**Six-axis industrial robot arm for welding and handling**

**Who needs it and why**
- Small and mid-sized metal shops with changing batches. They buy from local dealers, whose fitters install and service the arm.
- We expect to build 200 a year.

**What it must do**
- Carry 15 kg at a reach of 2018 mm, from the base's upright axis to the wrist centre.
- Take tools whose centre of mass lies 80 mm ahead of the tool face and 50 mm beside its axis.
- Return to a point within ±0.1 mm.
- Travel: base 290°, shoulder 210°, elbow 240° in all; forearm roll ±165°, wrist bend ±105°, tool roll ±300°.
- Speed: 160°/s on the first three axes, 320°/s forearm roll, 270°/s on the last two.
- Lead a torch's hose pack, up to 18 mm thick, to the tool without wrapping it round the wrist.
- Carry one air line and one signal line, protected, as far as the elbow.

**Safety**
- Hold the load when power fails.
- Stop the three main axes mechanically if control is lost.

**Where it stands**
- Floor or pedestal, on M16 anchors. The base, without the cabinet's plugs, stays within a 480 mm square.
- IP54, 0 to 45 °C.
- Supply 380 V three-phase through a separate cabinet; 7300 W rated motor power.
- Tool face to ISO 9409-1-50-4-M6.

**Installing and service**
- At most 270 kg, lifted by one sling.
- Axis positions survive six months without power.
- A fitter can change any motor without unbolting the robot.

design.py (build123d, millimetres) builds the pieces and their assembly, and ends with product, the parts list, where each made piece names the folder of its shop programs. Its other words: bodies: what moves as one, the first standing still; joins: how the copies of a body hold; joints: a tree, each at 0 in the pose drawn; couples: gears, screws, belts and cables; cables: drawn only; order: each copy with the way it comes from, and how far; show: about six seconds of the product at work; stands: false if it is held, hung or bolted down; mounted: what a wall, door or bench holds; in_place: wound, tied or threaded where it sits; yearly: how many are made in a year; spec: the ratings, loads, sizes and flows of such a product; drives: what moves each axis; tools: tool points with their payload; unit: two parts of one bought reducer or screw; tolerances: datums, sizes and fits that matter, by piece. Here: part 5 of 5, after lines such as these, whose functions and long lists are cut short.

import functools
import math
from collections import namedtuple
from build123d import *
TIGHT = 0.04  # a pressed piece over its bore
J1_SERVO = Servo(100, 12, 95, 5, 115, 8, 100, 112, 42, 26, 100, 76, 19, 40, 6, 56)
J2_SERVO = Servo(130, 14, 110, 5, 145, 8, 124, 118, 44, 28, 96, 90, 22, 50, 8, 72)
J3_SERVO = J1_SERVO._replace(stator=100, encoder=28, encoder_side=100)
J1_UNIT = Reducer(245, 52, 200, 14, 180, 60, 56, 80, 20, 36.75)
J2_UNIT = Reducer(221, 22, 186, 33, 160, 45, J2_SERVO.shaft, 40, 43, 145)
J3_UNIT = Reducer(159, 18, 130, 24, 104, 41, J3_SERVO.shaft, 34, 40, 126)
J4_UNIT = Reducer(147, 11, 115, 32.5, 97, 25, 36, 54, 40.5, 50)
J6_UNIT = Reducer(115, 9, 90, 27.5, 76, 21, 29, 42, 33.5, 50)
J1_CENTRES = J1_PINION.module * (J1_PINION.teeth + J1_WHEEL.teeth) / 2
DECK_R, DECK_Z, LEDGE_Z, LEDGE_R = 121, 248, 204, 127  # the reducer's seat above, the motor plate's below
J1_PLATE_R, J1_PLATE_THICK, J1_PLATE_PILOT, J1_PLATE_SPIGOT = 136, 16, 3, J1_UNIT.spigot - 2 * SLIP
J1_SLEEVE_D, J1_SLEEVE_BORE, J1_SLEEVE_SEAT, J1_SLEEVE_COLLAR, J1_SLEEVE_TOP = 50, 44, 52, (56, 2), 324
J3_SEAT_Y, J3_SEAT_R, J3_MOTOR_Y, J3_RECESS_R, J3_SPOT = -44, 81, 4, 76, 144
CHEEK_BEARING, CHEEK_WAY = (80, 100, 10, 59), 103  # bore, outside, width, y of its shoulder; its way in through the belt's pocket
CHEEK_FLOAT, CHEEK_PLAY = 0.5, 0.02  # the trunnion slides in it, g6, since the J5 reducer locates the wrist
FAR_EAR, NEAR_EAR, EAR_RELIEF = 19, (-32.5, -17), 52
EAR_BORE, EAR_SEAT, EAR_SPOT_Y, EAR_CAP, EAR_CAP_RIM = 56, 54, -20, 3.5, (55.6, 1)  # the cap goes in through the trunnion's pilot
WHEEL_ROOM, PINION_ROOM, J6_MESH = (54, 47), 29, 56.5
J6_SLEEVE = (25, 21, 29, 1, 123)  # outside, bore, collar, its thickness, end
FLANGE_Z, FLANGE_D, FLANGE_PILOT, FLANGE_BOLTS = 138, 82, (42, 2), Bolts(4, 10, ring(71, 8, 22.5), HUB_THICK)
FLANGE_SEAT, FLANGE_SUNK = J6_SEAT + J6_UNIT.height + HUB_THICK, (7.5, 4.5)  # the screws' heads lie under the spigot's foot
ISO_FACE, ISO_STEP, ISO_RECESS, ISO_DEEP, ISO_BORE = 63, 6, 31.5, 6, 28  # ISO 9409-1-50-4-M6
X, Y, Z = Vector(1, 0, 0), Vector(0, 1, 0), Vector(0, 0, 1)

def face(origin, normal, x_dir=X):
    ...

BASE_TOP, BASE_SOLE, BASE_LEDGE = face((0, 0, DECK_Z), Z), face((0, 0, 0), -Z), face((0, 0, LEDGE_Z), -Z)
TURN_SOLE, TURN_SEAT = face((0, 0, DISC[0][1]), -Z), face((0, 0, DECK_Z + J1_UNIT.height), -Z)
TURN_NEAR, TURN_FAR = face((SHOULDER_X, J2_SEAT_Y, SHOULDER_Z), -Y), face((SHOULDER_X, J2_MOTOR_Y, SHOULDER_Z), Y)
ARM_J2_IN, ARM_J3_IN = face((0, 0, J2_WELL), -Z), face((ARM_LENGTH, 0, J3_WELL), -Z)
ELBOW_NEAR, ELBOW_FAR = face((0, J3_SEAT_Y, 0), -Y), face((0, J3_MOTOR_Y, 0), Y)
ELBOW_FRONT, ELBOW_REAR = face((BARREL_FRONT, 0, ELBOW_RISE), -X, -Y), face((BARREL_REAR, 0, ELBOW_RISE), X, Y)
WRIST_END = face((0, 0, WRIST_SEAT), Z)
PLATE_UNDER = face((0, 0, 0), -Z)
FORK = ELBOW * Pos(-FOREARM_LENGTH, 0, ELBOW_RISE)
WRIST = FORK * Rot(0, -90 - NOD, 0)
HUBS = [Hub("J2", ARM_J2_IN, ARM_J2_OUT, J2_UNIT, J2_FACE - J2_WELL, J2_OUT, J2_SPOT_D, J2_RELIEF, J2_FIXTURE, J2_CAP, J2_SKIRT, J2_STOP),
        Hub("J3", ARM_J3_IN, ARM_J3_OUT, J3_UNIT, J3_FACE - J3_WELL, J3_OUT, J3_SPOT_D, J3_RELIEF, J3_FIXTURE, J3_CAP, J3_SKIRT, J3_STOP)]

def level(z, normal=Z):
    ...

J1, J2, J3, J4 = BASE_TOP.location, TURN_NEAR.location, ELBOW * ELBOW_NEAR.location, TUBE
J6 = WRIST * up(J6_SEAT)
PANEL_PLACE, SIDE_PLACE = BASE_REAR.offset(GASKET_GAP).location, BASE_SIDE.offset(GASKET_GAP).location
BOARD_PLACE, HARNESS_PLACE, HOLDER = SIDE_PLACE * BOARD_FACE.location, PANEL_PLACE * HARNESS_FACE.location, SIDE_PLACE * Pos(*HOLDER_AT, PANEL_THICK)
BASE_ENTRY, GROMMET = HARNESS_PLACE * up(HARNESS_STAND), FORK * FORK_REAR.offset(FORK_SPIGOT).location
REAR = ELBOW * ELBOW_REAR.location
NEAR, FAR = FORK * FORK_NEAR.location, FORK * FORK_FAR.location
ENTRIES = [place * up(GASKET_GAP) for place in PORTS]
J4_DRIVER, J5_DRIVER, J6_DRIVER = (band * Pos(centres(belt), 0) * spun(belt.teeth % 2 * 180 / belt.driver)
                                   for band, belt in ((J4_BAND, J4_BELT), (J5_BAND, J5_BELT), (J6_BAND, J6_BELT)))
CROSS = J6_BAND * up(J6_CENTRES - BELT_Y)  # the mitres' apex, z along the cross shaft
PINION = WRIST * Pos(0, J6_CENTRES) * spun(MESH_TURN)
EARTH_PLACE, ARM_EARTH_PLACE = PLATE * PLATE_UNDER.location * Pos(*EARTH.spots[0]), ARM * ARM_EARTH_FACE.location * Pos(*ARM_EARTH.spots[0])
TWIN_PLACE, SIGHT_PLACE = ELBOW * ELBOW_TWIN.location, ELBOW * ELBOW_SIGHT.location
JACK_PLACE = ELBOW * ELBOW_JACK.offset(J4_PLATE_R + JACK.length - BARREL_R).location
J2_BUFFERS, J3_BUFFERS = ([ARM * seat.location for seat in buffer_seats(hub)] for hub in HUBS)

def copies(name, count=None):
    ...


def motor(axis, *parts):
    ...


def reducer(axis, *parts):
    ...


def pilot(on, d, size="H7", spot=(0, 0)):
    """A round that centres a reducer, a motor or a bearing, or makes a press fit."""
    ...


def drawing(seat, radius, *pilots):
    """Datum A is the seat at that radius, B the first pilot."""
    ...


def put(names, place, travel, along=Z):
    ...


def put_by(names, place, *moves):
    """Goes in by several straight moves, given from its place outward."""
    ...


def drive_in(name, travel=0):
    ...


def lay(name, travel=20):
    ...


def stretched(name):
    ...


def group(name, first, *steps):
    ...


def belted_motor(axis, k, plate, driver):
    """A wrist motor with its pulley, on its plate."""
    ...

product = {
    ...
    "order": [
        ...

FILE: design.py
        group("battery", "Side cover-1", put("Battery holder-1", HOLDER, 90), put("Lithium cell-1", HOLDER, 90), put("Battery cap-1", HOLDER, 40),
              put(copies("Board standoff", 2), BOARD_PLACE, 60), put("Battery board-1", BOARD_PLACE, 60), drive_in("Board screw", 50)),
        put("Side gasket-1", SIDE_PLACE, 30), lay("Side cover spacer"), put("@battery", SIDE_PLACE, 80), drive_in("Side cover screw"),
        put("Base gasket-1", J1, 30, -Z), lay("Base cover spacer"), put("Base cover-1", J1, 30, -Z), drive_in("Base cover screw"),
        group("J2 reducer", reducer("J2", "case", "output", "input gear"), stretched("J2 case O-ring")), put("@J2 reducer", J2, 150), drive_in("J2 case screw", 40),
        put(["Grease plug-3", "Grease plug-4"], J2, 120, -Z),
        put("J2 motor O-ring-1", J2, 160, -Z), put(motor("J2"), J2, 220, -Z), drive_in("J2 motor screw", 190), drive_in("J2 input screw", 60), put("Grease plug-7", J2, 60),
        put("Port gasket-1", ENTRIES[0], 100), lay("Turntable entry spacer", 100), put("Turntable cable clamp-1", ENTRIES[0], 100), drive_in("Turntable entry screw", 90),
        group("upper arm", "Upper arm-1", put(["Port gasket-2", "Port gasket-3"], ENTRIES[1], 60), lay("Arm entry spacer", 60),
              put(["Lower cable clamp-1", "Upper cable clamp-1"], ENTRIES[1], 60), drive_in("Arm entry screw", 40),
              put("Toothed washer-2", ARM_EARTH_PLACE, 50), put("Earth terminal-2", ARM_EARTH_PLACE, 50), drive_in("Arm earth screw", 40),
              *[put(name, place, 30) for name, place in zip([*copies("J2 buffer", 2), *copies("J3 buffer", 2)], [*J2_BUFFERS, *J3_BUFFERS])],
              *[drive_in(f"{end} buffer screw", 40) for end in ("J2 rear", "J2 front", "J3 lower", "J3 upper")]),
        put("@upper arm", J2, 110), drive_in("J2 output screw", 70), put("Shoulder cap-1", J2, 80), drive_in("Shoulder cap screw", 50),
        group("J3 reducer", reducer("J3", "case", "output", "input gear"), stretched("J3 case O-ring")),
        group("elbow", "Elbow housing-1", put("@J3 reducer", J3, 100), drive_in("J3 case screw", 30), put(["Grease plug-5", "Grease plug-6"], J3, 100, -Z),
              put("J3 motor O-ring-1", J3, 100, -Z), put(motor("J3"), J3, 140, -Z), drive_in("J3 motor screw", 170), drive_in("J3 input screw", 40), put("Grease plug-8", J3, 30),
              put("Port gasket-4", ENTRIES[3], 100), lay("Elbow entry spacer", 100), put("Elbow cable clamp-1", ENTRIES[3], 100), drive_in("Elbow entry screw", 80), put("Twin clamp-1", TWIN_PLACE, 100), drive_in("Twin clamp screw", 60)),
        put("@elbow", J3, 100, -Z), drive_in("J3 output screw", 80), put("Elbow cap-1", J3, 90), drive_in("Elbow cap screw", 70),
        group("J4 reducer", reducer("J4", "housing", "output", "input"), put("J4 pulley-1", J4, 30, -Z), drive_in("J4 pulley screw")),
        put("@J4 reducer", J4, 80), drive_in("J4 case screw", 15),
        belted_motor("J4", 1, "J4 motor plate-1", J4_DRIVER), put("@J4 drive", J4, 190, -Z), {"put": ["J4 belt-1"], "in_place": "wound"}, lay("J4 plate washer", 160), drive_in("J4 plate screw", 150),
        put("Belt jack screw-1", JACK_PLACE, 40), put("Belt hole plug-1", SIGHT_PLACE, 40),
        put("J4 sleeve-1", J4, 120), put("Forearm tube-1", J4, 60), lay("J4 output washer", 350), drive_in("J4 output screw", 340),
        group("rear plate", "Rear plate-1", put(["Air union-2", "Tool socket-1"], REAR, 30)),
        put("Rear gasket-1", REAR, 30), lay("Rear plate spacer"), put("@rear plate", REAR, 30), drive_in("Rear plate screw"),
        group("fork", "Fork-1", put("Fork grommet-1", GROMMET, 40)), put("Dowel-1", J4, 30), put("@fork", J4, 30),
        put_by(copies("Fork washer"), FORK, (-20, 0, 0), (-300, 0, 6), (0, 0, 150)), put_by(copies("Fork screw"), FORK, (-320, 0, 0), (0, 0, 150)),
        put_by(reducer("J5", "housing", "output", "input"), FORK, (0, 45, 0), (-130, 0, 0)), drive_in("J5 case screw", 110), put("J5 pulley-1", NEAR, 30), drive_in("J5 pulley screw"),
        put_by("Wrist body-1", WRIST, (0, 3.5, 0), (0, 0, 150)), lay("J5 output washer", 120), drive_in("J5 output screw", 100), put("Ear cap-1", CROSS, 80),
        put(copies("Wrist grease plug", 2), WRIST, 30, -X),
        group("pinion shaft", "Pinion shaft-1", put("Shim-4", PINION, 50, -Z), put(["Shaft bearing outer ring-2", "Shaft bearing inner ring-2"], PINION, 50, -Z), put("Shim-3", PINION, 40, -Z),
              put("Spacer-1", PINION, 40, -Z), put("Mitre gear-2", PINION, 30, -Z), put("Mitre pin-2", PINION, 30, X), put("Bearing retainer-1", WRIST, 40, -Y)),
        put("@pinion shaft", J6, 100), drive_in("Retainer screw", 50), put("J6 sleeve-1", J6, 70), put("J6 gasket-1", J6, 40),
        group("J6 reducer", reducer("J6", "housing", "output", "input"), put("J6 gear-1", J6, 30, -Z), drive_in("J6 gear screw")),
        put("@J6 reducer", J6, 90), put("End ring-1", J6, 30), drive_in("J6 case screw"),
        group("flange hub", "Flange hub-1", put("J6 lip seal-1", J6, 20), put("Flange dowel-1", J6, 30)), put("@flange hub", J6, 30), drive_in("J6 output screw"), put("Tool flange-1", J6, 30), drive_in("Flange screw"),
        put(["Cheek bearing outer ring-1", "Cheek bearing inner ring-1"], CROSS, 40), put("Trunnion O-ring-1", CROSS, 40),
        group("cross shaft", "Cross shaft-1", put(["Shaft bearing outer ring-1", "Shaft bearing inner ring-1"], CROSS, 40, -Z), put("Shim-1", CROSS, 30, -Z),
              put("Mitre gear-1", CROSS, 30, -Z), put("Mitre pin-1", CROSS, 30, X)),
        group("trunnion", "Trunnion-1", put("@cross shaft", CROSS, 60), put("Shim-2", CROSS, 40), put("Circlip-1", CROSS, 40), put("Cross shaft seal-1", CROSS, 40),
              put("Key-1", CROSS, 60, X), put("Cross shaft pulley-1", CROSS, 40), put("Pulley set screw-4", CROSS, 60, X)),
        put("@trunnion", CROSS, 60), drive_in("Trunnion screw", 30),
        belted_motor("J5", 2, "Wrist motor plate-1", J5_DRIVER), put("@J5 drive", NEAR, 150), {"put": ["J5 belt-1"], "in_place": "wound"}, lay("J5 plate washer", 40), drive_in("J5 plate screw", 30),
        belted_motor("J6", 3, "Wrist motor plate-2", J6_DRIVER), put("@J6 drive", FAR, 150), {"put": ["J6 belt-1"], "in_place": "wound"}, lay("J6 plate washer", 40), drive_in("J6 plate screw", 30),
        group("end cap", "Fork end cap-1", put("End cap gasket-1", FORK, 30, X)), put_by("@end cap", FORK, (-40, 0, 0), (0, 0, 160)), drive_in("Near cap screw", 15), drive_in("Far cap screw", 15),
        put("Cover gasket-1", NEAR, 30), put("Near cover-1", NEAR, 30), drive_in("Near cover screw", 20),
        put("Cover gasket-2", FAR, 30), put("Far cover-1", FAR, 30), drive_in("Far cover screw", 20),
    ],
    "show": [
        {"move": {"J1": -35, "J2": -62, "J3": 45, "J5": 5}, "seconds": 1.2},
        {"move": {"J1": 5, "J2": -55, "J3": 34, "J6": 120}, "seconds": 1.2, "steady": True},
        {"move": {"J4": 70, "J5": 25, "J6": -200}, "seconds": 0.9},
        {"move": {"J1": 100, "J2": -25, "J3": 45, "J4": -120, "J5": 110, "J6": 180}, "seconds": 1.5},
        {"move": {"J1": 0, "J2": 0, "J3": 0, "J4": 0, "J5": 0, "J6": 0}, "seconds": 1.4},
    ],
    "tolerances": {
        "Base": drawing(BASE_TOP, DECK_R - 3, pilot(BASE_TOP, J1_UNIT.spigot)),
        "J1 motor plate": drawing(PLATE_UNDER, J1_PLATE_R - 3, pilot(PLATE_UNDER, J1_SLEEVE_SEAT, "H6"), pilot(PLATE_UNDER, J1_SERVO.pilot, spot=(-J1_CENTRES, 0)),
                                  {"at": [J1_PLATE_SPIGOT / 2, 0, J1_PLATE_THICK + 1], "size": "h7"}),
        "Turntable": drawing(TURN_SEAT, J1_UNIT.output / 2 - 3, pilot(TURN_SOLE, J1_UNIT.output), pilot(TURN_NEAR, J2_UNIT.spigot), pilot(TURN_FAR, J2_SERVO.pilot)),
        "Upper arm": drawing(ARM_J2_IN.offset(-HUBS[0].sunk), J2_UNIT.output / 2 - 2, *[pilot(hub.inside, hub.unit.output) for hub in HUBS]),
        "Elbow housing": drawing(ELBOW_NEAR, J3_SEAT_R - 3, pilot(ELBOW_NEAR, J3_UNIT.spigot), pilot(ELBOW_FAR, J3_SERVO.pilot), pilot(ELBOW_FRONT, J4_UNIT.spigot)),
        "Tool flange": drawing(level(FLANGE_Z - FLANGE_SEAT), ISO_RECESS / 2 + 2, pilot(level(FLANGE_Z - FLANGE_SEAT), ISO_RECESS), pilot(level(FLANGE_Z - FLANGE_SEAT), ISO_FACE, "h8")),
        "Wrist body": drawing(WRIST_END, J6_UNIT.flange / 2 - 2, pilot(WRIST_END, J6_UNIT.spigot), pilot(face((0, FAR_EAR, 0), -Y), EAR_SEAT, "H6"), pilot(level(WHEEL_ROOM[1]), J6_SLEEVE[0], "H6")),
        "Ear cap": drawing(level(-EAR_CAP_RIM[1]), EAR_SEAT / 2 - 1, pilot(level(EAR_CAP), EAR_SEAT + 1.5 * TIGHT, "js6")),
        "Trunnion": drawing(level(0), CHEEK_BEARING[0] / 2 - 2, pilot(level(CHEEK_BEARING[2]), CHEEK_BEARING[0] - CHEEK_PLAY, "js6")),
        "J6 sleeve": drawing(level(0), J6_SLEEVE[2] / 2 - 1, pilot(level(0), J6_SLEEVE[0] + 1.5 * TIGHT, "js6")),
    },
    "stands": False,
    "mounted": ["Base-1"],
    "spec": {"grams": 241000, "volts": 380, "watts": 7300, "ip": 54, "celsius": [0, 45], "mates": [["Tool flange-1", "PCD 50"]]},
}
